A company that builds power supplies places line chokes on its circuit boards by hand, because the windings leave no flat top for a suction nozzle. It needs a gripper nozzle that its placement machine can pick from the nozzle rack like any other and that holds the choke by two opposite sides. Vacuum through the spindle is the only supply. Other chokes will follow, and changing over must be cheap.

The machine runs two shifts indoors in a static-protected area. Nothing that touches the choke may hold a charge.

The maker is a small turning, milling and grinding shop. It works in batches and has no budget for moulds or dies.

| Subject | Target or limit |
|---|---|
| Volume; making cost | 200 a year; 350 euros each |
| Choke | 23 to 27 mm across the sides, at least 8 mm high, up to 45 g |
| Pick-up error | 1.5 mm off centre |
| Hold | three times the slipping load at 1 g of upward acceleration |
| Centring | within 0.3 mm |
| Opening or closing | 50 ms |
| Duty | one part every 1.5 s |
| Set-down | at most 6 N over 1.5 mm of height error |
| Crash | 100 N from the head, shared by both gripping ends or taken through the choke, without damage |
| Vacuum | 53 to 80 kPa below atmosphere |
| Size; mass | 40 x 55 x 65 mm high; 75 g |
| Holder and rack, mm from the tip down | cone 3.8 to 4.8 dia. to 1.8; nose 4.8 dia. to 6.1; ridge 7 dia., 7.2 to 7.8; latch groove 5.6 dia., 8.2 to 9.6; land 7 dia. to 13.2; cross pin 2 dia. x 10 at 12.1; collar 10 dia. to 18.8; flange 16 dia. to 20.3; 12 dia. with four flats, 10.5 across, to 25.3 |

The designer's answer:

**How hard it must squeeze**

Lifting 45 g at 1 g loads the grip with 0.045 x 19.6 = 0.88 N. Three times that is 2.65 N. With rubber on the sides and a friction of 0.6, each side must press with 2.65 / (2 x 0.6) = 2.2 N. That has to come from 53 kPa, with the guides dry.

The other load is a crash: 50 N straight up on each fingertip, or 100 N through the choke.

**Two pistons in one bore**

One vertical piston could close both jaws through a 45-degree wedge. It would need twice the force, so a 15.6 mm bore. A 6 mm piston land and 4.5 mm of stroke stacked above the jaw guides would bring the tool to about 68 mm, over the limit. Wedge friction comes on top.

I lay the cylinder across the tool instead. Two opposed pistons share one 11 mm bore, with vacuum between them and open air behind. Each moves its own jaw directly, and a spring between them opens the jaws.

At 53 kPa a piston gives 95 mm² x 0.053 = 5.04 N. Spring and ring drag take 1.4 N at most, when shut. The choke is held 12 mm below the cylinder's axis, and the bushes of the main guide rod sit 18.8 mm apart, so they carry 2 x 12 / 18.8 = 1.3 times the grip. Dry, at a friction of 0.3, this leaves 3.64 / 1.39 = 2.6 N. A 10 mm bore would leave 2.0 N, which is too little.

A squeezed O-ring on the piston would waste much of this force. I use a scarf-cut PTFE ring, laid on the bore by a light hoop of spring wire. The acetal piston is 0.1 mm smaller than the bore and does not seal by itself.

**Opening, fingers and the next choke**

Each jaw travels 4.5 mm, so the pads stand 29.9 mm apart open and 20.9 mm shut. A 30-degree ramp at each fingertip gains 0.69 mm. A 27 mm choke may therefore lie 2.1 mm off centre, and even a 29 mm one could lie 1.1 mm off.

The cost aim splits each jaw in two. A carrier holds the rods and piston, and a 2 mm plate with the finger is held on it by two M2 screws. A new choke needs only a new pair of plates. The finger is cranked 6 mm inward, past the carrier's thickness, to reach the choke. In a crash its 10 x 2 mm neck sees 50 N x 5.9 mm / 6.7 mm³, plus 2.5 MPa of direct load, or about 47 MPa. That is easy for 6061-T6, which yields at 240 MPa.

The antistatic rubber pad stands 0.05 mm proud of its pocket, so the hard lips beside it square the choke. The choke's top lies against a face 6.4 mm above the fingertips, so an 8 mm choke keeps the tips 1.6 mm off the board.

**Guides that cannot fight each other**

Two close-fitting rods in each carrier would bind on any error in their spacing. Only the 3 mm drive rod is pressed in, and it leads. The 2 mm stop rod floats in a slot that points at the drive rod, so it stops roll and forgives 0.2 mm of spacing error. The two rods lie on a diagonal. The second jaw is the same set turned half round, which keeps one carrier drawing for both sides.

In a crash the stop rod carries about 25 N at 7.9 mm, or 260 MPa. The drive rod sees about 150 MPa at its tapped hole. Both are hardened 420 steel, which yields above 1000 MPa. An O-ring on the stop rod's far end cushions the opening; the carriers meeting the body limit the closing.

**Keeping the choke in the middle**

Pressure alone lets one jaw run ahead. Racks and a pinion would cure that but need toothed parts, which the cost aim rules out. A flat, laser-cut rocker with a fork at each end does the same work. It swings 11 degrees each way on a stub of the body, driven by one pin from each drive rod. A shallow cover closes it in and carries the face for the choke's top.

**Landing softly**

The head slides 2 mm up into the shank on a hollow stem. The cushion spring gives 0.62 N/mm, so 3.3 N at rest. Vacuum lifts the stem with 33.2 mm² x 0.08 = 2.65 N at most, and cannot pull it in. At 1.5 mm of height error the spring gives 4.2 N. With the vacuum off, the head's weight adds 0.5 N.

The stem is guided at 6.5 and 4.4 mm over 15.5 mm. A push on one fingertip alone would jam it only at a friction of 15.5 / (2 x 16.5) = 0.47. The cross pin runs through two slots in the stem, so it limits the travel and holds the angle as well.

**Making 200 a year**

All that is made comes from bar, sheet or wire; the rest is bought:
- Body, carriers, jaws and cover are milled 6061-T6, plated all over with 0.012 mm of electroless nickel. The holes and slots that fit bushes, rods and stem are cut 0.024 mm wider and the threads 0.05 mm, so that the nickel brings them to size. The body's flanks are pocketed from below, which saves about 6 g and makes room for the drive pins.
- The shank is turned 420 and the stem turned 42CrMo4. Each is hardened at one guide only, so that every guide has one hard face while slots and pin hole keep their size.
- Pistons, screw seats and drive pins are turned. Rods are cut from drawn bar, hardened and ground.
- The pads are cut from sheet and bonded with conducting glue; springs and hoops are formed from wire.
- Bushes, PTFE rings, O-rings, clips, inserts, cross pin and screws are bought.

**The air's way**

There are no cables or hoses. Air leaves the cylinder through a 0.8 mm throttle in the stem's foot, passes both sides of the cross pin and goes out at the shank's tip. An O-ring seals the foot in the body.

**Assembly and service**

1. The bushes are pressed into the body on mandrels.
2. Stem, cushion spring, shank and cross pin are joined, then set in the body and locked by a set screw.
3. The front slide goes in with its stop rod, then the return spring, then the rear slide.
4. With the tool upside down, drive pins, rocker and cover follow in full view.
5. The jaws go on last.

To service a jaw, the cover, rocker, its drive pin and the clip and O-ring on its stop rod come off, and the slide pulls out.

**Check against the brief**

- Choke range: met, 20.9 to 29.9 mm between the pads for chokes of 23 to 27 mm.
- Pick-up error: met, 2.1 mm at 27 mm, where 1.5 mm is asked.
- Hold: 3.5 times by calculation with dry bushes; the friction of 0.6 is to be tested.
- Centring: about 0.1 mm from the plays of rocker, pins and cushion; to be tested.
- Stroke time: about 30 ms estimated; to be tested.
- Duty: life not shown. One part every 1.5 s makes 38,400 cycles in 16 hours; wear of ring and bushes to be tested.
- Set-down: 4.7 N on the choke at 1.5 mm in a slow landing, within the limit of 6 N; the impact is to be tested.
- Crash: by calculation 260 MPa in the stop rod, the highest, and 76 MPa in the cover, each under a third of its metal's yield; to be proof-pressed.
- Vacuum: met; the grip is sized at 53 kPa and the cushion stays out at 80 kPa.
- Size: met, 36 x 49.6 x 57.6 mm with the jaws open, inside 40 x 55 x 65 mm.
- Mass: met by estimate, 55 to 65 g of the 75 g allowed.
- Static: not proven yet; the sum here holds only if metal touches metal in the oiled bushes. An anodic film would insulate the jaw's lips, the face above the choke and the way to the shank, so all the aluminium is nickel-plated. Charge leaves the jaw through carrier, drive rod, bushes, body and stem, and the cover through body and stem. The pad's rubber, at most 100 megohm cm, adds 100 x 0.05 / 0.27 = 19 megohms. Even 1000 megohms in all would drain the tool's 10 pF or so with a time constant of 10 ms. The resistance from pads, lips and face to the shank is to be tested.
- Holder: made to the given sizes, except that the cross pin is 2.02 mm for its press fit and the land's last 0.4 mm above the collar is relieved to 6.7 mm; to be tried in a real holder before a batch is cut.
- Cost: not costed, so the 350 euros are open; shop hours and bought parts must be priced before release. Plain bar work, shared parts for both sides and exchangeable jaw plates serve it.

Some weak spots stay open. Losing vacuum drops the choke. About 1.4 degrees of skew may remain in the grip, which the machine must measure and turn out. While the cushion is pushed in, the head can turn about 1.5 degrees each way. The buyer has still to be asked whether the drop, the skew and this turn are allowed. The piston ring needs a groove turned to suit its lot, with only 0.03 mm of side play. The shank's wall under the latch groove is 0.6 mm; the latch's load on it must be worked out.

design.py (build123d, millimetres) builds the pieces and their assembly, and ends with product, the parts list, where each made piece names the folder of its shop programs. Its other words: bodies: what moves as one, the first standing still; joins: how the copies of a body hold; joints: a tree, each at 0 in the pose drawn; flexible: thin and springy; stops: copies that meet at the end of a range; loops: pins that close a linkage; springs: their two ends; order: each copy with the way it comes from, and how far; show: about six seconds of the product at work; stands: false if it is held, hung or bolted down; mounted: what a wall, door or bench holds; along: threaded on before the wire is fixed; part_of: the larger machine; yearly: how many are made in a year; spec: the ratings, loads, sizes and flows of such a product; drives: what moves each axis; tools: tool points with their payload; tolerances: datums, sizes and fits that matter, by piece.

FILE: design.py
"""Vacuum-driven gripper nozzle for a circuit board placement machine.

Vacuum from the head's spindle comes down through shank and stem and draws two opposed pistons
together; each carries a jaw. A spring parts them, and a rocker keeps them in step.
x is the width, y the jaws' travel, z the shank's axis. The jaws are drawn open.
"""

import math

from build123d import *


# Fits. In the plated parts, the holes and slots for bushes, rods and stem have their drawn size after plating
PLAY = 0.03  # running fits, off the shaft
TIGHT = 0.02  # press fits of pins, rods and bushes, onto the shaft
LEAD = 0.3  # lead-in of bores and spigots
BREAK = 0.15  # broken edges and the lead-in of small holes
M16, M16_PITCH, M16_KEY = 1.6, 0.35, 1.5
M2, M2_PITCH, M2_CLEAR = 2, 0.4, 2.2
M25, M25_PITCH, M25_CLEAR, M25_KEY = 2.5, 0.45, 2.6, 1.3  # the key is that of a set screw
DOWEL_D = 2

# Travels
STROKE = 4.5  # each jaw
CUSHION = 2  # the head gives way upward when it sets a part down

# Shank: mates with the quick-change nozzle holder of the placement head. Heights from its lower face.
SHANK_H = 25.3
FLATS_D, FLATS_AF, FLATS_H, FLATS_BLEND = 12, 10.5, 5, 0.3  # for the nozzle changer's rack
FLANGE_D, FLANGE_TOP, FLANGE_EDGE = 16, 6.5, 0.2
COLLAR_D, COLLAR_TOP, COLLAR_EDGE = 10, 12.1, 0.25
RELIEF_D, RELIEF_W = 6.7, 0.4
LAND_D, LAND_TOP = 7, 15.3
LATCH_D, LATCH_W, LATCH_FLANK, LATCH_BLEND = 5.6, 1.4, 0.4, 0.5  # the holder's latch takes this groove
RIDGE_W, RIDGE_CONE = 0.6, 1.1
NOSE_D, TIP_D, TIP_H, TIP_BLEND = 4.8, 3.8, 1.8, 0.3
CROSS_PIN_Z = 13.2
CROSS_PIN_D, CROSS_PIN_L = DOWEL_D + TIGHT, 10  # pressed flush with the collar
NECK_D, NECK_BARE = 6.5, 2.3
GUIDE_DEPTH = 11.2  # the cushion spring bears on this shoulder, below the cross pin
CROWN_D, CROWN_DEPTH = 4.4, 18.2  # the upper guide, for the stem's slotted end
INLET_D = 2.5

# Stem. Heights from the shoulder that it stands on.
# Neck and crown both guide it, ground and greased, each with one hard face, over a span of 15.5: the fingertips rock 0.04 each way,
# and a push on one of them alone would lock the slide only at a friction of 0.47.
STEM_PLAY, STEM_TOP = 0.015, 24.3
SLOT_PLAY = 0.1  # room for a pin that lies off the axis; the spring seats the pin in the slots' round ends, which sets the head's angle
GREASE_Z, GREASE_W, GREASE_DEPTH = 10.3, 0.8, 0.15  # a groove that stays inside the shank and stores PTFE grease; the crown's grinding relief is like it
STEM_BORE, STEM_FLOOR = 3, 1
THROTTLE_D = 0.8  # holds the opening jaws to 0.2 m/s
NIPPLE_D, NIPPLE_L = 3.5, 1.8
NOTCH_W, NOTCH_AT = 3, 2.85  # the set screw's flat: its width, and its distance from the axis
# Round the crown: 3.3 to 4.5 N. The vacuum lifts the stem with 1.8 N (2.7 N at 80 kPa), so a part is set down with 2.1 to 3.3 N.
CUSHION_SPRING = {"wire": 0.5, "outer": 6.1, "active_coils": 5, "free_length": 11.8, "fitted_length": 6.5}

# Body. Heights from the cylinder's axis.
BODY_W = 36
BODY_L = 22
BODY_TOP = 10
BODY_BOTTOM = -6.5
BODY_CHAMFER = 3.8
HEEL = [(3, 0), (0.85, 0.8), (0, 1.9)]  # the lower corners: in from the side, up from the underside
RIB_W, RIB_TOP = 10, 14
RIB_FOOT, RIB_SETBACK, RIB_R = 10.2, 0.15, 0.3  # above its foot the rib's ends stand back from the body's
SET_SCREW_Z, SET_SCREW_LEAD = 10.6, 0.2  # a ball-end key reaches it over the carrier
SET_SCREW_L = 6
BORE_D = 11  # nickel-plated and polished
SOCKET_DEPTH = 6
ORING_CORD, GLAND_D, GLAND_H, PORT_D = 1, 5.1, 1.3, 3.7  # O-ring 3.5 x 1, squeezed 20%
POCKET_IN, POCKET_OUT, POCKET_L, POCKET_DEPTH, POCKET_R = 6.5, 14.5, 15, 14.8, 2.75
COVER_SCREW_X, COVER_SCREW_Y, COVER_SCREW_L = 7.2, 9, 5
COVER_TAP_DEPTH, COVER_DRILL_DEPTH = 4.8, 5.6
PIVOT_D, PIVOT_PLAY, PIVOT_L = 3, 0.05, 2  # the rocker's pivot is part of the body; its nickel takes up half of the play

# Guides. The drive rod is pressed into the carrier and leads. The stop rod only keeps the carrier from rolling, and floats in a slot.
DRIVE_X, DRIVE_Z, DRIVE_ROD_D, DRIVE_ROD_L, DRIVE_PLAY = 11.5, -2.5, 3, 32.5, 0.02
ROD_SEAT, ROD_END, ROD_TAPER = 5.7, 0.2, 0.5
FLAT_AT, FLAT_L = 1, 4  # the drive pin's seat on the rod: its distance from the axis, and its length
STOP_X, STOP_Z, STOP_ROD_D = 11, 4.5, 2
STOP_HEAD_D, STOP_HEAD_H, STOP_HEAD_PLAY = 2.8, 1, 0.1  # shut in under the jaw
STOP_SLOT_L, STOP_RECESS_D = 2.4, 3.4  # the slot points at the drive rod, and takes up 0.2 of error in their spacing
BUFFER_BORE = 1.8  # O-ring 1.8 x 1 on the stop rod's end: the opening ends on it, with 4 N, or 15 N under blow-off
CLIP_GROOVE_D, CLIP_D, CLIP_T, CLIP_GAP, CLIP_PLAY, CLIP_END = 1.5, 4, 0.4, 1.3, 0.05, 0.7  # DIN 6799 1.5, behind the buffer
BUSH_WALL, BUSH_L, BUSH_LIP, BUSH_FLANGE_T = 1, 3, 0.5, 0.5  # oil-filled sintered bronze
SPOT_D, DRIVE_SPOT, STOP_SPOT = 6.3, 0.6, 1.4  # the spot faces for their flanges: diameter and depths

# Carrier
CARRIER_W, CARRIER_T, CARRIER_BOTTOM = 30, 6, -5.5
CARRIER_CORNER, CARRIER_EDGE = 2, 0.25
RECESS_W, RECESS_DEPTH = 18, 1.5
SEAT_W, SEAT_H, SEAT_DROP, SEAT_DEPTH, SEAT_R = 17, 8, 0.5, 2.5, 2.25  # the pocket that the piston stands in
BAY_W, BAY_H, BAY_Z = 8, 9, 4.3  # the pocket runs on between the jaw's screws
DRIVE_CLEAR, STOP_CLEAR = 3.6, 4.6  # for the other jaw's drive rod, and for its stop rod with buffer and clip
FLOAT_D = 4.1  # the screw seat's sleeve has 0.25 all round in this

# Jaw
JAW_W, JAW_T, JAW_TOP, JAW_BOTTOM, JAW_CORNER = 28, 2, 8, -6, 2.5
FINGER_W, FINGER_ROOT_R, FINGER_STEP, FINGER_TIP, FINGER_CRANK = 10, 2.2, -10.7, -16, 6
FINGER_T, RAMP_H, RAMP_ANGLE = 2.5, 1.2, 30  # the ramp leads the finger in over a part that lies up to 1.1 aside
WINDOW_D = 6.2
JAW_SCREW_X, JAW_SCREW_Z = 6.25, 5.5
JAW_SCREW_L = 6
PAD_W, PAD_H, PAD_T, PAD_R, PAD_LIFT = 6, 4.6, 0.5, 1.1, 1.7
PAD_PROUD, PAD_PLAY = 0.05, 0.1  # the pad is bonded in a pocket and dressed to this height; the hard lips beside it square the part

# Piston and its fastening
PISTON_LAND, DEAD_GAP = 6, 3  # the gap stays between the shut pistons, under the port
SPIGOT_D, SPIGOT_AF = 8, 7  # the flats hold it while its screw is tightened
PISTON_PLAY = 0.1  # room for the bore's coat and for acetal's growth with heat and damp; the ring seals
CUP_D, CUP_DEPTH = 7, 4.5
SEAL_BORE, SEAL_W, SEAL_CUT = 10, 1.2, 0.15
SEAL_ROOT, SEAL_BACK = 9.1, 1.8  # the ring floats in its groove, which starts so far behind the piston's face
SEAL_SLACK, SEAL_FLANK_BAND = 0.03, 0.01  # the groove is turned to suit the lot of rings, so close that the throttled air seats a ring from anywhere in it
EXPANDER_WIRE, EXPANDER_ARC, EXPANDER_FREE = 0.3, 340, 18  # sprung 18 degrees shut, it lays the ring on the bore with 0.9 N in all
INSERT_D, INSERT_L, INSERT_HOLE = 3.5, 5, 6.5
WASHER_D, WASHER_T, WASHER_R = 5.5, 0.7, 0.4
SLEEVE_D, SLEEVE_EDGE, END_PLAY = 3.6, 0.1, 0.15  # the seat's sleeve is longer than the carrier's web is thick, so the tight screw leaves the piston free to follow its bore
CENTRE_HEAD_D, CENTRE_HEAD_H, CENTRE_KEY = 3.8, 2.3, 2
CENTRE_SCREW_L = 8
BUTTON_D, BUTTON_H, BUTTON_RIM, BUTTON_FLAT, BUTTON_KEY = 3.5, 1.3, 0.3, 2, 1.3

# Rocker and its cover
DRIVE_PIN_D, STUD_L, STUD_RELIEF_D, STUD_RELIEF_W = 3, 2.4, 1.2, 0.9
KEY_DEPTH, KEY_DRILL_DEPTH = 1.6, 2.2  # the drive pin's socket
ROCKER_T, ROCKER_GAP, ROCKER_REACH, FORK_W, FORK_ROOT, HUB_D = 1, 0.15, 12.8, 5.4, 11, 6
ARM_W, ARM_END, FORK_START, ROCKER_R = 3.6, 6.5, 8.5, 0.5
COVER_W, COVER_L, COVER_T, COVER_CORNER = 30, 21.6, 1, 2.5
WELL_W, WELL_L, WELL_R = 26.8, 11, 1.75  # the rocker swings in this, greased
LUG_H, LUG_PLAY = 1, 0.1  # two lugs locate the cover in the body's pockets
PIVOT_CLEAR = 3.3
PUSH_W, PUSH_L, PUSH_H, PUSH_R = 20, 9, 0.8, 2  # the part's top lies against this face, which keeps it level and presses it home

# Worked out
AXIS_Z = -FINGER_TIP
SOCKET_Z = RIB_TOP - SOCKET_DEPTH
STEM_Z = AXIS_Z + SOCKET_Z
SHANK_Z = AXIS_Z + RIB_TOP + NECK_BARE
SLOT_MIDDLE = SHANK_Z + CROSS_PIN_Z - STEM_Z - CUSHION / 2
SLOT_L, SLOT_W = CUSHION + CROSS_PIN_D, CROSS_PIN_D + SLOT_PLAY
SPRING_STEP = SHANK_Z + GUIDE_DEPTH - STEM_Z - CUSHION_SPRING["fitted_length"]
LATCH_BOTTOM = LAND_TOP + LATCH_FLANK
RIDGE_BOTTOM = LATCH_BOTTOM + LATCH_W + LATCH_FLANK
NOSE_BOTTOM = RIDGE_BOTTOM + RIDGE_W + RIDGE_CONE
FACE_Y = BODY_L / 2 + STROKE + CARRIER_T  # where carrier and jaw meet
WEB_T = CARRIER_T - RECESS_DEPTH - SEAT_DEPTH
SLEEVE_L = WEB_T + END_PLAY
PISTON_L = FACE_Y - STROKE - WEB_T - DEAD_GAP / 2
SEAL_Z = PISTON_L - SEAL_BACK - SEAL_W
EXPANDER_R = (SEAL_BORE - EXPANDER_WIRE) / 2
SPRING_Y = DEAD_GAP / 2 + STROKE + CUP_DEPTH
RETURN_SPRING = {"wire": 0.4, "outer": 6.6, "active_coils": 16, "free_length": 32.5, "fitted_length": 2 * SPRING_Y}  # 0.7 to 1.2 N
DRIVE_PIN_AT = FACE_Y - STROKE / 2  # this and the next three: from the carrier's outer face
BUFFER_AT = FACE_Y + BODY_L / 2 - STOP_SPOT + BUSH_FLANGE_T
CLIP_AT = BUFFER_AT + ORING_CORD
STOP_ROD_END = CLIP_AT + CLIP_T + CLIP_END
STOP_SLOT_ANGLE = math.degrees(math.atan2(STOP_Z - DRIVE_Z, STOP_X + DRIVE_X))
GRIP_Y = FINGER_CRANK - JAW_T + FINGER_T
RAMP_W = RAMP_H * math.tan(math.radians(RAMP_ANGLE))
PAD_Z, PAD_SINK = FINGER_TIP + PAD_LIFT + PAD_H / 2, PAD_T - PAD_PROUD
ROCKER_Z = BODY_BOTTOM - ROCKER_GAP - ROCKER_T
DRIVE_PIN_L = DRIVE_Z - FLAT_AT - ROCKER_Z
WELL_DEPTH = ROCKER_T + 2 * ROCKER_GAP
COVER_H = WELL_DEPTH + COVER_T + PUSH_H
SWING = math.degrees(math.atan(STROKE / 2 / DRIVE_X))
OWN_DRIVE, OWN_STOP = (-DRIVE_X, DRIVE_Z), (STOP_X, STOP_Z)  # the other jaw, turned half round, takes the other diagonal
OTHER_DRIVE, OTHER_STOP = (DRIVE_X, DRIVE_Z), (-STOP_X, STOP_Z)
DRIVE_HOLES, STOP_HOLES = [OTHER_DRIVE, OWN_DRIVE], [OWN_STOP, OTHER_STOP]
BUSH_SEATS = [(DRIVE_HOLES, DRIVE_ROD_D + 2 * BUSH_WALL, DRIVE_SPOT), (STOP_HOLES, STOP_ROD_D + 2 * BUSH_WALL, STOP_SPOT)]  # places, diameter, depth of the spot face
JAW_SCREWS = [(side * JAW_SCREW_X, JAW_SCREW_Z) for side in (-1, 1)]
COVER_SCREWS = [(i * COVER_SCREW_X, k * COVER_SCREW_Y) for i, k in ((1, 1), (-1, 1), (-1, -1), (1, -1))]
FROM_BASE = (Align.CENTER, Align.CENTER, Align.MIN)


def both_sides(half):
    """A closed outline from its right half."""
    return half + [(-x, y) for x, y in reversed(half)]


def drill_point(d, angle=140):
    return d / 2 / math.tan(math.radians(angle / 2))


def across(y):
    """The plane square to the jaws' travel at y; it looks toward -y."""
    return Plane.XZ.offset(-y)


BODY_OUTLINE = both_sides([*((BODY_W / 2 - inset, BODY_BOTTOM + rise) for inset, rise in HEEL), (BODY_W / 2, BODY_TOP - BODY_CHAMFER),
                           (BODY_W / 2 - BODY_CHAMFER, BODY_TOP), (RIB_W / 2, BODY_TOP), (RIB_W / 2, RIB_FOOT)])
CARRIER_OUTLINE = both_sides([(CARRIER_W / 2 - CARRIER_CORNER, CARRIER_BOTTOM), (CARRIER_W / 2, CARRIER_BOTTOM + CARRIER_CORNER),
                              (CARRIER_W / 2, BODY_TOP - CARRIER_CORNER), (CARRIER_W / 2 - CARRIER_CORNER, BODY_TOP)])
CROSSBAR_HALF = [(FINGER_W / 2, JAW_BOTTOM), (JAW_W / 2 - JAW_CORNER, JAW_BOTTOM), (JAW_W / 2, JAW_BOTTOM + JAW_CORNER),
                 (JAW_W / 2, JAW_TOP - JAW_CORNER), (JAW_W / 2 - JAW_CORNER, JAW_TOP)]
COVER_OUTLINE = both_sides([(COVER_W / 2 - COVER_CORNER, -COVER_L / 2), (COVER_W / 2, COVER_CORNER - COVER_L / 2),
                            (COVER_W / 2, COVER_L / 2 - COVER_CORNER), (COVER_W / 2 - COVER_CORNER, COVER_L / 2)])
ROCKER_QUARTER = [(ROCKER_REACH, DRIVE_PIN_D / 2), (ROCKER_REACH, FORK_W / 2), (FORK_START, FORK_W / 2), (ARM_END, ARM_W / 2)]
SHANK_UPPER = [(TIP_D / 2, SHANK_H), (NOSE_D / 2, SHANK_H - TIP_H), (NOSE_D / 2, NOSE_BOTTOM), (LAND_D / 2, RIDGE_BOTTOM + RIDGE_W),
               (LAND_D / 2, RIDGE_BOTTOM), (LATCH_D / 2, LATCH_BOTTOM + LATCH_W), (LATCH_D / 2, LATCH_BOTTOM), (LAND_D / 2, LAND_TOP),
               (LAND_D / 2, COLLAR_TOP + RELIEF_W), (RELIEF_D / 2, COLLAR_TOP + RELIEF_W), (RELIEF_D / 2, COLLAR_TOP)]
SHANK_COLLAR = [(COLLAR_D / 2 - COLLAR_EDGE, COLLAR_TOP), (COLLAR_D / 2, COLLAR_TOP - COLLAR_EDGE), (COLLAR_D / 2, FLANGE_TOP),
                (FLANGE_D / 2 - FLANGE_EDGE, FLANGE_TOP), (FLANGE_D / 2, FLANGE_TOP - FLANGE_EDGE)]
SHANK_LOWER = [(FLANGE_D / 2, FLATS_H + FLANGE_EDGE), (FLANGE_D / 2 - FLANGE_EDGE, FLATS_H), (FLATS_D / 2, FLATS_H), (FLATS_D / 2, BREAK), (FLATS_D / 2 - BREAK, 0)]


def drive_rod_profile():
    """The outline (r, z) from its seated end."""
    seat, run = (DRIVE_ROD_D + TIGHT) / 2, (DRIVE_ROD_D - DRIVE_PLAY) / 2
    return [(seat - ROD_END, 0), (seat, ROD_END), (seat, ROD_SEAT - ROD_END), (run, ROD_SEAT), (run, DRIVE_ROD_L - ROD_TAPER), (run - LEAD, DRIVE_ROD_L)]


def stop_rod_profile():
    """The outline (r, z) from the carrier's outer face, without the clip's groove."""
    head, run, under = STOP_HEAD_D / 2, (STOP_ROD_D - PLAY) / 2, STOP_HEAD_PLAY + STOP_HEAD_H
    return [(head - BREAK, STOP_HEAD_PLAY), (head, STOP_HEAD_PLAY + BREAK), (head, under), (run, under), (run, STOP_ROD_END - LEAD), (run - ROD_END, STOP_ROD_END)]


def corners(sketch, *points):
    return [sketch.vertices().sort_by_distance(point)[0] for point in points]


def make_shank():
    with BuildPart() as shank:
        with BuildSketch(Plane.XZ) as outline:
            Polygon(*SHANK_UPPER, *SHANK_COLLAR, *SHANK_LOWER,
                    (NECK_D / 2 + LEAD, 0), (NECK_D / 2, LEAD), (NECK_D / 2, GUIDE_DEPTH),
                    (CROWN_D / 2 + BREAK, GUIDE_DEPTH), (CROWN_D / 2, GUIDE_DEPTH + BREAK), (CROWN_D / 2, CROWN_DEPTH),
                    (INLET_D / 2, CROWN_DEPTH + drill_point(CROWN_D - INLET_D)), (INLET_D / 2, SHANK_H - BREAK), (INLET_D / 2 + BREAK, SHANK_H), align=None)
            fillet(corners(outline, (TIP_D / 2, SHANK_H)), TIP_BLEND)
            fillet(corners(outline, (LATCH_D / 2, LATCH_BOTTOM), (LATCH_D / 2, LATCH_BOTTOM + LATCH_W)), LATCH_BLEND)
            fillet(corners(outline, (FLATS_D / 2, FLATS_H)), FLATS_BLEND)
        revolve(axis=Axis.Z)
        with BuildSketch():
            Rectangle(FLANGE_D, FLANGE_D)
            Rectangle(FLATS_AF, FLATS_AF, mode=Mode.SUBTRACT)
        extrude(amount=FLATS_H, mode=Mode.SUBTRACT)
        with Locations(across(0)), Locations((0, CROSS_PIN_Z)):
            Cylinder(DOWEL_D / 2, FLANGE_D, mode=Mode.SUBTRACT)
    return shank.part


def make_stem():
    neck, crown = (NECK_D - STEM_PLAY) / 2, (CROWN_D - STEM_PLAY) / 2
    with BuildPart() as stem:
        with BuildSketch(Plane.XZ):
            Polygon((THROTTLE_D / 2, -NIPPLE_L), (NIPPLE_D / 2 - LEAD, -NIPPLE_L), (NIPPLE_D / 2, 2 * LEAD - NIPPLE_L), (NIPPLE_D / 2, 0), (neck - LEAD, 0), (neck, LEAD),
                    (neck, SPRING_STEP - BREAK), (neck - BREAK, SPRING_STEP), (crown, SPRING_STEP), (crown, STEM_TOP - BREAK), (crown - BREAK, STEM_TOP),
                    (STEM_BORE / 2, STEM_TOP), (STEM_BORE / 2, STEM_FLOOR), (THROTTLE_D / 2, STEM_FLOOR - drill_point(STEM_BORE - THROTTLE_D)), align=None)
            with Locations((neck - GREASE_DEPTH, GREASE_Z), (crown - GREASE_DEPTH, SPRING_STEP)):
                Rectangle(2 * GREASE_DEPTH, GREASE_W, align=Align.MIN, mode=Mode.SUBTRACT)
        revolve(axis=Axis.Z)
        with BuildSketch(across(0)), Locations((0, SLOT_MIDDLE)):  # the cross pin's slots
            SlotOverall(SLOT_L, SLOT_W, rotation=90)
        extrude(amount=NECK_D, both=True, mode=Mode.SUBTRACT)
        with BuildSketch(across(-NOTCH_AT)), Locations((0, SET_SCREW_Z - SOCKET_Z)):
            Rectangle(NECK_D, NOTCH_W)
        extrude(amount=NECK_D, mode=Mode.SUBTRACT)
    return stem.part


def make_body():
    with BuildPart() as body:
        with BuildSketch(across(0)):
            Polygon(*BODY_OUTLINE, align=None)
        extrude(amount=BODY_L / 2, both=True)
        with BuildSketch(Plane.XY.offset(RIB_FOOT)):
            RectangleRounded(RIB_W, BODY_L - 2 * RIB_SETBACK, RIB_R)
        extrude(amount=RIB_TOP - RIB_FOOT)
        chamfer(body.edges().group_by(Axis.Z)[-1], BREAK)
        with Locations((0, 0, BODY_BOTTOM - PIVOT_L)):
            Cylinder((PIVOT_D - PIVOT_PLAY) / 2, PIVOT_L, align=FROM_BASE)
        chamfer(body.edges().group_by(Axis.Z)[0], LEAD)
        # Cylinder and bush seats, from both ends
        for side in (-1, 1):
            end = Plane((0, side * BODY_L / 2, 0), x_dir=(-side, 0, 0), z_dir=(0, side, 0))
            with Locations(end):
                CounterSinkHole(BORE_D / 2, BORE_D / 2 + LEAD, BODY_L, 90)
            for places, seat, spot in BUSH_SEATS:
                with Locations(end), Locations(*places):
                    CounterBoreHole(seat / 2, SPOT_D / 2, spot, BODY_L / 2)
                with Locations(end.offset(-spot - BREAK)), Locations(*places):
                    Cone(seat / 2, seat / 2 + BREAK, BREAK, align=FROM_BASE, mode=Mode.SUBTRACT)
        # The stem's socket, the O-ring's gland and the port
        with Locations((0, 0, RIB_TOP)):
            CounterSinkHole(NECK_D / 2, NECK_D / 2 + LEAD, SOCKET_DEPTH, 90)
            Hole(GLAND_D / 2, SOCKET_DEPTH + GLAND_H)
            Hole(PORT_D / 2, RIB_TOP)
        with Locations(across(-BODY_L / 2)), Locations((0, SET_SCREW_Z)):
            CounterSinkHole(M25 / 2, M25 / 2 + SET_SCREW_LEAD, BODY_L / 2, 90)
        # Pockets in the flanks: they lighten the body and take the drive pins
        with BuildSketch(Plane.XY.offset(BODY_BOTTOM)), GridLocations(POCKET_IN + POCKET_OUT, 0, 2, 1):
            RectangleRounded(POCKET_OUT - POCKET_IN, POCKET_L, POCKET_R)
        extrude(amount=POCKET_DEPTH, mode=Mode.SUBTRACT)
        with Locations(Plane((0, 0, BODY_BOTTOM), z_dir=(0, 0, -1), x_dir=(1, 0, 0))), Locations(*COVER_SCREWS):
            Hole(M2 / 2, COVER_TAP_DEPTH)
            Hole((M2 - M2_PITCH) / 2, COVER_DRILL_DEPTH)
    return body.part


def make_carrier():
    """Its origin is on the outer face, on the cylinder's axis; +y points at the body."""
    with BuildPart() as carrier:
        with BuildSketch(across(CARRIER_T)):
            Polygon(*CARRIER_OUTLINE, align=None)
        extrude(amount=CARRIER_T)
        chamfer(carrier.edges().group_by(Axis.Y)[0], CARRIER_EDGE)
        with BuildSketch(across(CARRIER_T)):
            Rectangle(RECESS_W, CARRIER_W)
        extrude(amount=RECESS_DEPTH, mode=Mode.SUBTRACT)
        with BuildSketch(across(CARRIER_T)):
            with Locations((0, -SEAT_DROP)):
                RectangleRounded(SEAT_W, SEAT_H, SEAT_R)
            with Locations((0, BAY_Z)):
                RectangleRounded(BAY_W, BAY_H, SEAT_R)
        extrude(amount=RECESS_DEPTH + SEAT_DEPTH, mode=Mode.SUBTRACT)
        with BuildSketch(across(CARRIER_T)), Locations(OWN_STOP):
            SlotOverall(STOP_SLOT_L, STOP_ROD_D, rotation=STOP_SLOT_ANGLE)
        extrude(amount=CARRIER_T, mode=Mode.SUBTRACT)
        with Locations(across(0)):
            Hole(FLOAT_D / 2)
            with Locations(OWN_DRIVE):
                CounterSinkHole(DRIVE_ROD_D / 2, DRIVE_ROD_D / 2 + BREAK, CARRIER_T, 90)
            with Locations(OWN_STOP):
                Hole(STOP_RECESS_D / 2, STOP_HEAD_PLAY + STOP_HEAD_H)
            with Locations(OTHER_DRIVE):
                Hole(DRIVE_CLEAR / 2)
            with Locations(OTHER_STOP):
                Hole(STOP_CLEAR / 2)
            with Locations(*JAW_SCREWS):
                Hole(M2 / 2)
    return carrier.part


def make_jaw():
    """Its origin is on the face that lies on the carrier, on the cylinder's axis."""
    with BuildPart() as jaw:
        with BuildSketch(across(0)) as plate:
            Polygon(*both_sides([(FINGER_W / 2, FINGER_STEP), *CROSSBAR_HALF]), align=None)
            fillet(plate.vertices().group_by(Axis.Y)[1].sort_by(Axis.X)[1:3], FINGER_ROOT_R)
        extrude(amount=JAW_T)
        chamfer(jaw.edges().group_by(Axis.Y)[0], BREAK)
        with BuildSketch(Plane.YZ):  # the cranked finger, with the ramp at its tip
            Polygon((0, FINGER_STEP), (FINGER_CRANK - JAW_T, FINGER_STEP), (FINGER_CRANK - JAW_T, FINGER_TIP), (GRIP_Y - RAMP_W, FINGER_TIP),
                    (GRIP_Y, FINGER_TIP + RAMP_H), (GRIP_Y, FINGER_STEP + JAW_T), (0, FINGER_STEP + JAW_T), align=None)
        extrude(amount=FINGER_W / 2, both=True)
        with BuildSketch(across(GRIP_Y)), Locations((0, PAD_Z)):
            RectangleRounded(PAD_W + PAD_PLAY, PAD_H + PAD_PLAY, PAD_R)
        extrude(amount=PAD_SINK, mode=Mode.SUBTRACT)
        with Locations(across(-JAW_T)):
            Hole(WINDOW_D / 2)
            with Locations(*JAW_SCREWS):
                Hole(M2_CLEAR / 2)
    return jaw.part


def make_finger_pad():
    with BuildPart() as pad:
        with BuildSketch():
            RectangleRounded(PAD_W, PAD_H, PAD_R)
        extrude(amount=PAD_T)
    return pad.part


def make_piston():
    """It stands on its spigot, which takes a threaded insert; the cup in its face takes the return spring."""
    r, land = (BORE_D - PISTON_PLAY) / 2, PISTON_L - PISTON_LAND
    with BuildPart() as piston:
        with BuildSketch(Plane.XZ):
            Polygon((INSERT_D / 2 + BREAK, 0), (SPIGOT_D / 2 - LEAD, 0), (SPIGOT_D / 2, LEAD), (SPIGOT_D / 2, land), (r - LEAD, land), (r, land + LEAD),
                    (r, SEAL_Z - SEAL_SLACK), (SEAL_ROOT / 2, SEAL_Z - SEAL_SLACK), (SEAL_ROOT / 2, SEAL_Z + SEAL_W), (r, SEAL_Z + SEAL_W),
                    (r, PISTON_L - LEAD), (r - LEAD, PISTON_L), (CUP_D / 2 + LEAD, PISTON_L), (CUP_D / 2, PISTON_L - LEAD), (CUP_D / 2, PISTON_L - CUP_DEPTH),
                    (0, PISTON_L - CUP_DEPTH), (0, INSERT_HOLE + drill_point(INSERT_D)), (INSERT_D / 2, INSERT_HOLE), (INSERT_D / 2, BREAK), align=None)
        revolve(axis=Axis.Z)
        with BuildSketch():
            Rectangle(BORE_D, BORE_D)
            Rectangle(SPIGOT_AF, BORE_D, mode=Mode.SUBTRACT)
        extrude(amount=land, mode=Mode.SUBTRACT)
    return piston.part


def make_seal_expander():
    """An open hoop of spring wire inside the piston ring; its gap lies across from the ring's."""
    with BuildPart() as expander:
        with BuildSketch(Plane.XZ), Locations((EXPANDER_R, 0)):
            Circle(EXPANDER_WIRE / 2)
        revolve(axis=Axis.Z, revolution_arc=EXPANDER_ARC)
    return expander.part


def make_stop_rod():
    """Its origin is on the carrier's outer face."""
    with BuildPart() as rod:
        with BuildSketch(Plane.XZ):
            Polygon((0, STOP_HEAD_PLAY), *stop_rod_profile(), (0, STOP_ROD_END), align=None)
            with Locations((CLIP_GROOVE_D / 2, CLIP_AT - CLIP_PLAY)):
                Rectangle(STOP_ROD_D, CLIP_T + CLIP_PLAY, align=Align.MIN, mode=Mode.SUBTRACT)
        revolve(axis=Axis.Z)
    return rod.part


def make_drive_rod():
    """It is pressed in flush with the carrier's outer face, clocked by its flat, which looks down and seats the drive pin."""
    with BuildPart() as rod:
        with BuildSketch(Plane.XZ):
            Polygon((0, 0), *drive_rod_profile(), (0, DRIVE_ROD_L), align=None)
        revolve(axis=Axis.Z)
        with BuildSketch(across(FLAT_AT)), Locations((0, DRIVE_PIN_AT)):
            Rectangle(2 * DRIVE_ROD_D, FLAT_L)
        extrude(amount=-DRIVE_ROD_D, mode=Mode.SUBTRACT)
        with Locations(across(0)), Locations((0, DRIVE_PIN_AT)):
            Cylinder(M16 / 2, 2 * DRIVE_ROD_D, mode=Mode.SUBTRACT)
    return rod.part


def make_screw_seat():
    """Its origin is under the flange. The screw clamps its sleeve on the piston's insert, and the carrier lies loose between flange and piston."""
    with BuildPart() as seat:
        Cylinder(WASHER_D / 2, WASHER_T, align=FROM_BASE)
        fillet(seat.edges().sort_by(Axis.Z)[-1], WASHER_R)
        with Locations((0, 0, -SLEEVE_L)):
            Cylinder(SLEEVE_D / 2, SLEEVE_L, align=FROM_BASE)
        chamfer(seat.edges().sort_by(Axis.Z)[0], SLEEVE_EDGE)
        Hole(M25_CLEAR / 2)
    return seat.part


def make_drive_pin():
    """Its origin is on the shoulder that is screwed down on the drive rod's flat."""
    r = (DRIVE_PIN_D - PLAY) / 2
    with BuildPart() as pin:
        with BuildSketch(Plane.XZ):
            Polygon((M16_KEY / 2, -DRIVE_PIN_L), (r - LEAD, -DRIVE_PIN_L), (r, LEAD - DRIVE_PIN_L), (r, 0), (STUD_RELIEF_D / 2, 0), (STUD_RELIEF_D / 2, STUD_RELIEF_W),
                    (M16 / 2, STUD_RELIEF_W), (M16 / 2, STUD_L - ROD_END), (M16 / 2 - ROD_END, STUD_L), (0, STUD_L),
                    (0, KEY_DRILL_DEPTH + drill_point(M16_KEY) - DRIVE_PIN_L), (M16_KEY / 2, KEY_DRILL_DEPTH - DRIVE_PIN_L), align=None)
        revolve(axis=Axis.Z)
        with BuildSketch(Plane.XY.offset(-DRIVE_PIN_L)):
            RegularPolygon(M16_KEY / 2, 6, major_radius=False)
        extrude(amount=KEY_DEPTH, mode=Mode.SUBTRACT)
    return pin.part


def make_rocker():
    with BuildPart() as rocker:
        with BuildSketch() as outline:
            end = [(x, -y) for x, y in reversed(ROCKER_QUARTER[1:])] + ROCKER_QUARTER[1:]
            Polygon(*end, *((-x, -y) for x, y in end), align=None)
            Circle(HUB_D / 2)
            fillet(outline.vertices().filter_by(lambda v: abs(v.X) > FORK_ROOT), ROCKER_R)
            Circle(PIVOT_D / 2, mode=Mode.SUBTRACT)
            with GridLocations(2 * (FORK_ROOT + DRIVE_PIN_D), 0, 2, 1):
                SlotCenterToCenter(2 * DRIVE_PIN_D, DRIVE_PIN_D, mode=Mode.SUBTRACT)
        extrude(amount=ROCKER_T)
    return rocker.part


def make_rocker_cover():
    """Its origin is on the face that lies under the body."""
    with BuildPart() as cover:
        with BuildSketch():
            Polygon(*COVER_OUTLINE, align=None)
        extrude(amount=-COVER_T)
        with BuildSketch():
            RectangleRounded(WELL_W + 2 * COVER_T, WELL_L + 2 * COVER_T, WELL_R + COVER_T)
        extrude(amount=-WELL_DEPTH - COVER_T)
        chamfer(cover.edges().group_by(Axis.Z)[0], LEAD)
        with BuildSketch():
            RectangleRounded(PUSH_W, PUSH_L, PUSH_R)
        extrude(amount=-COVER_H)
        chamfer(cover.edges().group_by(Axis.Z)[0], BREAK)
        with BuildSketch():
            RectangleRounded(2 * POCKET_OUT - LUG_PLAY, POCKET_L - LUG_PLAY, POCKET_R - LUG_PLAY / 2)
        extrude(amount=LUG_H)
        chamfer(cover.edges().group_by(Axis.Z)[-1], LEAD)
        Box(WELL_W, COVER_L, LUG_H, align=FROM_BASE, mode=Mode.SUBTRACT)
        with BuildSketch():
            RectangleRounded(WELL_W, WELL_L, WELL_R)
        extrude(amount=-WELL_DEPTH, mode=Mode.SUBTRACT)
        Hole(PIVOT_CLEAR / 2)
        with Locations(*COVER_SCREWS):
            Hole(M2_CLEAR / 2)
    return cover.part


def coil_spring(sizes):
    with BuildPart() as spring:
        with BuildSketch():
            Circle(sizes["outer"] / 2)
            Circle(sizes["outer"] / 2 - sizes["wire"], mode=Mode.SUBTRACT)
        extrude(amount=sizes["fitted_length"])
    return spring.part


def make_return_spring():
    return coil_spring(RETURN_SPRING)


def make_cushion_spring():
    return coil_spring(CUSHION_SPRING)


# Bought parts


def make_button_screw(length):
    with BuildPart() as screw:
        with BuildSketch(Plane.XZ):
            with BuildLine():
                Polyline((BUTTON_FLAT / 2, BUTTON_H), (0, BUTTON_H), (0, -length), (M2 / 2 - BREAK, -length), (M2 / 2, BREAK - length), (M2 / 2, 0), (BUTTON_D / 2, 0), (BUTTON_D / 2, BUTTON_RIM))
                RadiusArc((BUTTON_D / 2, BUTTON_RIM), (BUTTON_FLAT / 2, BUTTON_H), -BUTTON_D / 2)
            make_face()
        revolve(axis=Axis.Z)
        with BuildSketch(Plane.XY.offset(BUTTON_H)):
            RegularPolygon(BUTTON_KEY / 2, 6, major_radius=False, rotation=30)
        extrude(amount=BUTTON_RIM - BUTTON_H, mode=Mode.SUBTRACT)
        chamfer(screw.edges().group_by(Axis.Z)[-1].filter_by(GeomType.LINE), BREAK)
    return screw.part


def make_centre_screw():
    with BuildPart() as screw:
        Cylinder(CENTRE_HEAD_D / 2, CENTRE_HEAD_H, align=FROM_BASE)
        fillet(screw.edges().sort_by(Axis.Z)[-1], LEAD)
        with Locations((0, 0, -CENTRE_SCREW_L)):
            Cylinder(M25 / 2, CENTRE_SCREW_L, align=FROM_BASE)
        chamfer(screw.edges().sort_by(Axis.Z)[0], LEAD)
        with BuildSketch(Plane.XY.offset(CENTRE_HEAD_H)):
            RegularPolygon(CENTRE_KEY / 2, 6, major_radius=False, rotation=15)
        extrude(amount=-0.6 * CENTRE_HEAD_H, mode=Mode.SUBTRACT)
        chamfer(screw.edges().group_by(Axis.Z)[-1].filter_by(GeomType.LINE), BREAK)
    return screw.part


def make_set_screw(d, length, key):
    with BuildPart() as screw:
        with Locations((0, 0, -length)):
            Cylinder(d / 2, length, align=FROM_BASE)
        chamfer(screw.edges().sort_by(Axis.Z)[0], 0.12 * d)
        with BuildSketch():
            RegularPolygon(key / 2, 6, major_radius=False, rotation=30)
        extrude(amount=-0.39 * length, mode=Mode.SUBTRACT)
    return screw.part


def make_bush(bore):
    """It stands on its flange, and is drawn as fitted: pressing closes its G7 bore onto the mandrel, to H7."""
    with BuildPart() as bush:
        Cylinder(bore / 2 + BUSH_WALL + BUSH_LIP, BUSH_FLANGE_T, align=FROM_BASE)
        Cylinder((bore + TIGHT) / 2 + BUSH_WALL, BUSH_L, align=FROM_BASE)
        chamfer(bush.edges().sort_by(Axis.Z)[-1], BREAK)
        Hole(bore / 2)
        chamfer(bush.edges().filter_by(GeomType.CIRCLE).group_by(SortBy.RADIUS)[0], BREAK)
    return bush.part


def make_stop_clip():
    with BuildPart() as clip:
        with BuildSketch():
            Circle(CLIP_D / 2)
            Circle(CLIP_GROOVE_D / 2, mode=Mode.SUBTRACT)
            Rectangle(CLIP_D, CLIP_GAP, align=(Align.MIN, Align.CENTER), mode=Mode.SUBTRACT)
        extrude(amount=CLIP_T)
    return clip.part


def make_insert():
    with BuildPart() as insert:
        with BuildSketch():
            Circle(INSERT_D / 2)
            Circle(M25 / 2, mode=Mode.SUBTRACT)
        extrude(amount=-INSERT_L)
    return insert.part


def make_cross_pin():
    with BuildPart() as pin:
        Cylinder(CROSS_PIN_D / 2, CROSS_PIN_L, align=FROM_BASE)
        chamfer(pin.edges().filter_by(GeomType.CIRCLE), DOWEL_D / 10)
    return pin.part


def make_piston_seal():
    """A floating PTFE piston ring with a scarf joint. The expander lays it on the bore and the air behind it presses it there; a squeezed O-ring's drag would take most of the force."""
    with BuildPart() as seal:
        Cylinder(BORE_D / 2, SEAL_W, align=FROM_BASE)
        Hole(SEAL_BORE / 2)
        with Locations((0, -BORE_D / 2, SEAL_W / 2)):
            Box(SEAL_CUT, SEAL_BORE / 2, SEAL_BORE / 2, rotation=(0, 45, 0), mode=Mode.SUBTRACT)
    return seal.part


def make_o_ring(bore):
    with BuildPart() as ring:
        Torus((bore + ORING_CORD) / 2, ORING_CORD / 2)
    return ring.part

if __name__ == "__main__":
    carrier, jaw, pad, piston, seat = make_carrier(), make_jaw(), make_finger_pad(), make_piston(), make_screw_seat()
    stop_rod, drive_rod, drive_pin, guide_bush, stop_bush = make_stop_rod(), make_drive_rod(), make_drive_pin(), make_bush(DRIVE_ROD_D), make_bush(STOP_ROD_D)
    jaw_screw, cover_screw, centre_screw = make_button_screw(JAW_SCREW_L), make_button_screw(COVER_SCREW_L), make_centre_screw()
    seal, expander, insert, buffer, clip = make_piston_seal(), make_seal_expander(), make_insert(), make_o_ring(BUFFER_BORE), make_stop_clip()

    head = Pos(0, 0, AXIS_Z)
    ends = [head, head * Rot(0, 0, 180)]  # front, rear
    faces = [end * Pos(0, -FACE_Y, 0) for end in ends]
    inward, outward, downward = Rot(-90, 0, 0), Rot(90, 0, 0), Rot(180, 0, 0)
    pistons = [face * Pos(0, WEB_T, 0) * inward for face in faces]
    stops = [face * Pos(STOP_X, 0, STOP_Z) * inward for face in faces]

    assembly = Compound(children=[
        Pos(0, 0, SHANK_Z) * make_shank(),  # Shank-1
        Pos(0, -CROSS_PIN_L / 2, SHANK_Z + CROSS_PIN_Z) * inward * make_cross_pin(),  # Cross pin-1
        Pos(0, 0, STEM_Z) * make_stem(),  # Stem-1
        Pos(0, 0, STEM_Z + SPRING_STEP) * make_cushion_spring(),  # Cushion spring-1
        Pos(0, 0, STEM_Z - GLAND_H / 2) * make_o_ring(NIPPLE_D),  # O-ring-1
        head * make_body(),  # Body-1
        head * Pos(0, -NOTCH_AT - SET_SCREW_L, SET_SCREW_Z) * outward * make_set_screw(M25, SET_SCREW_L, M25_KEY),  # Stem screw-1
        *[end * Pos(x, DRIVE_SPOT - BUSH_FLANGE_T - BODY_L / 2, z) * inward * guide_bush for end in ends for x, z in DRIVE_HOLES],  # Guide bush
        *[end * Pos(x, STOP_SPOT - BUSH_FLANGE_T - BODY_L / 2, z) * inward * stop_bush for end in ends for x, z in STOP_HOLES],  # Stop bush
        head * Pos(0, -SPRING_Y, 0) * inward * make_return_spring(),  # Return spring-1
        *[face * carrier for face in faces],  # Carrier
        *[place * stop_rod for place in stops],  # Stop rod
        *[place * Pos(0, 0, BUFFER_AT + ORING_CORD / 2) * buffer for place in stops],  # Stop buffer
        *[place * Pos(0, 0, CLIP_AT) * Rot(0, 0, 180) * clip for place in stops],  # Stop clip
        *[face * Pos(-DRIVE_X, 0, DRIVE_Z) * inward * drive_rod for face in faces],  # Drive rod
        *[place * piston for place in pistons],  # Piston
        *[place * downward * insert for place in pistons],  # Piston insert
        *[place * Pos(0, 0, SEAL_Z) * seal for place in pistons],  # Piston seal
        *[place * Pos(0, 0, SEAL_Z + SEAL_W / 2) * Rot(0, 0, 270 - EXPANDER_ARC / 2) * expander for place in pistons],  # Seal expander
        *[face * Pos(0, -END_PLAY, 0) * outward * seat for face in faces],  # Screw seat
        *[face * Pos(0, -END_PLAY - WASHER_T, 0) * outward * centre_screw for face in faces],  # Centre screw
        *[face * jaw for face in faces],  # Jaw
        *[face * Pos(x, -JAW_T, z) * outward * jaw_screw for face in faces for x, z in JAW_SCREWS],  # Jaw screw
        *[face * Pos(0, GRIP_Y - PAD_SINK, PAD_Z) * inward * pad for face in faces],  # Finger pad
        *[face * Pos(-DRIVE_X, DRIVE_PIN_AT, DRIVE_Z - FLAT_AT) * drive_pin for face in faces],  # Drive pin
        head * Pos(0, 0, ROCKER_Z) * Rot(0, 0, SWING) * make_rocker(),  # Rocker-1
        head * Pos(0, 0, BODY_BOTTOM) * make_rocker_cover(),  # Rocker cover-1
        *[head * Pos(x, y, BODY_BOTTOM - COVER_T) * downward * cover_screw for x, y in COVER_SCREWS],  # Cover screw
    ])


def copies(name, first, last):
    return [f"{name}-{n}" for n in range(first, last + 1)]


def made(folder, material, finish, **more):
    return {"folder": folder, "material": material, "finish": finish, **more}


def screw_thread(d, pitch, length):
    return [{"male": True, "d": d, "pitch": pitch, "from": [0, 0, 0], "to": [0, 0, -length]}]


def bush(bore, grams):
    outer = bore + 2 * BUSH_WALL
    return {"bought": f"oil-filled sintered bronze flanged bush {bore} x {outer} x {BUSH_L}, flange {outer + 2 * BUSH_LIP:g} x {BUSH_FLANGE_T}", "material": "sintered bronze", "finish": "bronze", "grams": grams}


def jaw_copies(n):
    singles = ("Carrier", "Stop rod", "Stop buffer", "Stop clip", "Drive rod", "Piston", "Piston insert", "Piston seal", "Seal expander", "Screw seat", "Centre screw",
               "Jaw", "Finger pad", "Drive pin")
    return [f"{name}-{n}" for name in singles] + copies("Jaw screw", 2 * n - 1, 2 * n)


def slide_steps(name, n, out):
    """A carrier with its drive rod and its floating piston is built on the bench and slid in; out is the way that its outer face looks.
    The stop rod follows. One hand on its head holds the slide in while buffer and clip go on its far end; the second buffer passes through the first carrier."""
    outside, inside = [0, out, 0], [0, -out, 0]
    return [{"group": f"{name} piston", "steps": [{"put": [f"Piston-{n}"]},
                                                  {"put": [f"Piston insert-{n}"], "from": outside, "travel": 8},
                                                  {"put": [f"Seal expander-{n}"], "in_place": "opened"},
                                                  {"put": [f"Piston seal-{n}"], "from": inside, "travel": 6}]},
            {"group": f"{name} slide", "steps": [{"put": [f"Carrier-{n}"]},
                                                 {"put": [f"Drive rod-{n}"], "from": outside, "travel": DRIVE_ROD_L + 2},
                                                 {"put": [f"@{name} piston"], "from": inside, "travel": DRIVE_ROD_L},
                                                 {"put": [f"Screw seat-{n}"], "from": outside, "travel": 5},
                                                 {"put": [f"Centre screw-{n}"], "from": outside, "travel": 12}]},
            {"put": [f"@{name} slide"], "from": outside, "travel": 26},
            {"put": [f"Stop rod-{n}"], "from": outside, "travel": STOP_ROD_END + 2},
            {"put": [f"Stop buffer-{n}"], "from": inside, "travel": 14},
            {"put": [f"Stop clip-{n}"], "from": [-out, 0, 0], "travel": 12}]


def finger_steps(n):
    return [{"put": [f"Jaw-{n}"]}, {"put": [f"Finger pad-{n}"], "from": [0, 3 - 2 * n, 0], "travel": 5}]


ALUMINIUM, NICKEL = "aluminium 6061-T6", "#b5aea1 stainless steel"  # electroless nickel, 0.012 thick, which has this look; an anodic film would hold a charge
JAWS = (("front jaw", 1, -1), ("rear jaw", 2, 1))  # name, number of its copies, the side that it is on
ROCKER_MID = AXIS_Z + ROCKER_Z + ROCKER_T / 2
UP, DOWN = [0, 0, 1], [0, 0, -1]

product = {
    "name": "Vacuum gripper nozzle for a placement machine",
    "yearly": 200,
    "part_of": "circuit board placement machine",
    "stands": False,
    "mounted": ["Shank-1"],
    "pieces": {
        "Shank": made("shank", "stainless steel 420", "#96928f stainless steel"),
        "Stem": made("stem", "alloy steel 42CrMo4", "blackened steel"),
        "Body": made("body", ALUMINIUM, NICKEL),
        "Carrier": made("carrier", ALUMINIUM, NICKEL),
        "Jaw": made("jaw", ALUMINIUM, NICKEL),
        "Finger pad": made("finger_pad", "rubber NBR", "black rubber"),  # an antistatic compound of at most 100 megohm cm, bonded with conducting glue
        "Piston": made("piston", "acetal (POM)", "white plastic"),
        "Seal expander": made("seal_expander", "stainless spring steel 301", "stainless steel", flexible=True),
        "Stop rod": made("stop_rod", "stainless steel 420", "stainless steel"),
        "Drive rod": made("drive_rod", "stainless steel 420", "stainless steel",
                          threads=[{"male": False, "d": M16, "pitch": M16_PITCH, "from": [0, FLAT_AT, DRIVE_PIN_AT], "to": [0, -DRIVE_ROD_D / 2, DRIVE_PIN_AT]}]),
        "Screw seat": made("screw_seat", "stainless steel 303", "stainless steel"),
        "Drive pin": made("drive_pin", "stainless steel 303", "stainless steel",
                          threads=[{"male": True, "d": M16, "pitch": M16_PITCH, "from": [0, 0, STUD_RELIEF_W], "to": [0, 0, STUD_L]}]),
        "Rocker": made("rocker", "stainless steel 420", "stainless steel"),
        "Rocker cover": made("rocker_cover", ALUMINIUM, NICKEL),
        "Return spring": made("return_spring", "stainless steel 304", "stainless steel"),
        "Cushion spring": made("cushion_spring", "stainless steel 304", "stainless steel"),
        "Cross pin": {"bought": f"oversize hardened and ground dowel pin {CROSS_PIN_D} x {CROSS_PIN_L}", "material": "steel", "finish": "blackened steel", "grams": 0.25},
        "Guide bush": bush(DRIVE_ROD_D, 0.28),
        "Stop bush": bush(STOP_ROD_D, 0.21),
        "Stop buffer": {"bought": f"ORING {BUFFER_BORE}x{ORING_CORD}", "material": "rubber NBR"},
        "Stop clip": {"bought": f"DIN6799 {CLIP_GROOVE_D}"},
        "Piston insert": {"bought": f"INSERT M{M25}x{INSERT_L}"},
        "O-ring": {"bought": f"ORING {NIPPLE_D}x{ORING_CORD}", "material": "rubber NBR"},
        "Piston seal": {"bought": f"PTFE piston ring {BORE_D} x {SEAL_BORE} x {SEAL_W}, scarf cut", "material": "PTFE", "finish": "grey plastic", "grams": 0.04, "flexible": True},
        "Stem screw": {"bought": f"ISO4026 M{M25}x{SET_SCREW_L}"},
        "Jaw screw": {"bought": f"button head socket screw M2 x {JAW_SCREW_L}", "material": "steel", "finish": "blackened steel", "grams": 0.2, "threads": screw_thread(M2, M2_PITCH, JAW_SCREW_L)},
        "Cover screw": {"bought": f"button head socket screw M2 x {COVER_SCREW_L}", "material": "steel", "finish": "blackened steel", "grams": 0.18, "threads": screw_thread(M2, M2_PITCH, COVER_SCREW_L)},
        "Centre screw": {"bought": f"small-head socket cap screw M2.5 x {CENTRE_SCREW_L}, with locking patch", "material": "steel", "finish": "blackened steel", "grams": 0.45, "threads": screw_thread(M25, M25_PITCH, CENTRE_SCREW_L)},
    },
    "bodies": {
        "shank": ["Shank-1", "Cross pin-1"],
        "head": ["Stem-1", "O-ring-1", "Body-1", "Stem screw-1", *copies("Guide bush", 1, 4), *copies("Stop bush", 1, 4), "Rocker cover-1", *copies("Cover screw", 1, 4)],
        "front jaw": jaw_copies(1),
        "rear jaw": jaw_copies(2),
        "rocker": ["Rocker-1"],
    },
    # Drive pins and the stem, jaw and cover screws go in with medium threadlocker, which no join here names
    "joins": [
        ["Cross pin-1", "Shank-1", "press"],
        *[[copy, "Body-1", "press"] for name in ("Guide bush", "Stop bush") for copy in copies(name, 1, 4)],
        *[[f"Drive rod-{n}", f"Carrier-{n}", "press"] for n in (1, 2)],
        *[[f"Piston insert-{n}", f"Piston-{n}", "press"] for n in (1, 2)],
        *[[f"Finger pad-{n}", f"Jaw-{n}", "glue"] for n in (1, 2)],
    ],
    "joints": [
        {"name": "cushion", "type": "slide", "on": "shank", "moves": "head", "at": [0, 0, SHANK_Z], "axis": UP, "range": [0, CUSHION]},
        *[{"name": name, "type": "slide", "on": "head", "moves": name, "at": [0, side * BODY_L / 2, AXIS_Z], "axis": [0, -side, 0], "range": [0, STROKE]} for name, n, side in JAWS],
        {"name": "rocker", "type": "hinge", "on": "head", "moves": "rocker", "at": [0, 0, ROCKER_MID], "axis": DOWN, "range": [0, 2 * SWING]},
    ],
    "loops": [{"type": "slot", "between": ["rocker", name], "at": [side * DRIVE_X, side * STROKE / 2, ROCKER_MID], "axis": UP, "along": [DRIVE_X, STROKE / 2, 0]} for name, n, side in JAWS],
    "stops": [
        *[{"joint": "cushion", "at": at, "between": ["Stem-1", "Cross pin-1"]} for at in (0, CUSHION)],
        *[{"joint": name, "at": 0, "between": [f"Stop buffer-{n}", f"Stop bush-{3 - side}"]} for name, n, side in JAWS],
        *[{"joint": name, "at": STROKE, "between": [f"Carrier-{n}", "Body-1"]} for name, n, side in JAWS],
    ],
    "springs": [
        {"copy": "Return spring-1", "from": ["front jaw", [0, -SPRING_Y, AXIS_Z]], "to": ["rear jaw", [0, SPRING_Y, AXIS_Z]]},
        {"copy": "Cushion spring-1", "from": ["head", [0, 0, STEM_Z + SPRING_STEP]], "to": ["shank", [0, 0, SHANK_Z + GUIDE_DEPTH]]},
    ],
    # The only supply is the spindle's vacuum; its valve and the stop circuit are the placement machine's. There are no cables.
    # An 11 mm piston gives 5.04 N at 53 kPa and 7.6 N at 80 kPa. Spring and ring take 1.4 N at most. The bushes bear 1.3 times the grip,
    # so 3.2 N is left at the pad while they have their oil, and 2.6 N if they run dry.
    # Both pistons work in one chamber from one valve, so the two drives never move apart from each other
    "drives": [{"joint": name, "by": ["Body-1", f"Piston-{n}"], "rated": 3.6, "peak": 6, "speed": 150} for name, n, side in JAWS],
    "tools": [{"on": "Finger pad-1", "at": [0, 0, AXIS_Z + PAD_Z], "payload_kg": 0.045}],
    # Both flanks of the ring's groove are cut by one blade, and measured from the piston's face
    "tolerances": {"Piston": {"features": [{"at": [SEAL_BORE / 2, 0, z], "place": SEAL_FLANK_BAND} for z in (SEAL_Z - SEAL_SLACK, SEAL_Z + SEAL_W)]}},
    "order": [
        {"put": ["Body-1"]},
        # Each bush is pressed on a mandrel that runs through both seats of its line; a sintered bore is never reamed
        *[{"put": copies("Guide bush", 2 * n - 1, 2 * n) + copies("Stop bush", 2 * n - 1, 2 * n), "from": [0, side, 0], "travel": 8} for name, n, side in JAWS],
        {"put": ["O-ring-1"], "from": UP, "travel": 10},
        # The stem is greased. Pushing the shank on squeezes the spring, which ends below the pin's hole
        {"group": "holder", "steps": [{"put": ["Stem-1"]}, {"put": ["Cushion spring-1"], "from": UP, "travel": 14},
                                      {"put": ["Shank-1"], "from": UP, "travel": 18}, {"put": ["Cross pin-1"], "from": [0, -1, 0], "travel": 14}]},
        {"put": ["@holder"], "from": UP, "travel": 12},
        {"put": ["Stem screw-1"], "from": [0, -1, 0], "travel": 24},
        *slide_steps(*JAWS[0]),
        {"put": ["Return spring-1"], "from": [0, 1, 0], "travel": 26},
        *slide_steps(*JAWS[1]),
        # Upside down, with the jaws at their stops: the pins are screwed home, and the greased rocker is laid over them and its pivot in full view
        {"put": copies("Drive pin", 1, 2), "from": DOWN, "travel": 10},
        {"put": ["Rocker-1"], "from": DOWN, "travel": 5},
        {"put": ["Rocker cover-1"], "from": DOWN, "travel": 8},
        {"put": copies("Cover screw", 1, 4), "from": DOWN, "travel": 8},
        *[step for name, n, side in JAWS for step in (
            {"group": f"{name} plate", "steps": finger_steps(n)},
            {"put": [f"@{name} plate"], "from": [0, side, 0], "travel": 12},
            {"put": copies("Jaw screw", 2 * n - 1, 2 * n), "from": [0, side, 0], "travel": 10})],
    ],
    "show": [
        {"move": {"front jaw": STROKE}, "seconds": 1.2},
        {"move": {"cushion": CUSHION}, "seconds": 0.8},
        {"move": {"front jaw": 0}, "seconds": 1.2},
        {"move": {"cushion": 0}, "seconds": 0.8},
        {"move": {"front jaw": STROKE}, "seconds": 1},
        {"move": {"front jaw": 0}, "seconds": 1},
    ],
    "spec": {
        "size": [BODY_W, None, SHANK_Z + SHANK_H],
        "grams": 55,
        "loads": [*[{"on": f"Finger pad-{n}", "newtons": 6, "way": [0, side, 0]} for name, n, side in JAWS],  # the grip at full vacuum
                  *[{"on": f"Jaw-{n}", "newtons": 50, "way": UP, "at": [0, side * (FACE_Y - FINGER_CRANK + JAW_T / 2), 0]} for name, n, side in JAWS],  # the head's full 100 N on the fingertips
                  {"on": "Rocker cover-1", "newtons": 100, "way": UP, "at": [PUSH_W / 4, 0, AXIS_Z + BODY_BOTTOM - COVER_H]}],  # the same on the push face
        "work": [{"drive": name, "by": "fluid", "out": name, "travel": STROKE, "newtons": 2.5, "rated": 5.04} for name, n, side in JAWS],
        # The 0.53 bar is below the room's pressure, and the way ends in the cylinder: air is drawn out through the shank
        "flows": [{"of": "air", "bar": 0.53, "in": [0, 0, SHANK_Z + SHANK_H - 1], "out": [0, 0, AXIS_Z], "bore": 0.8}],
    },
}
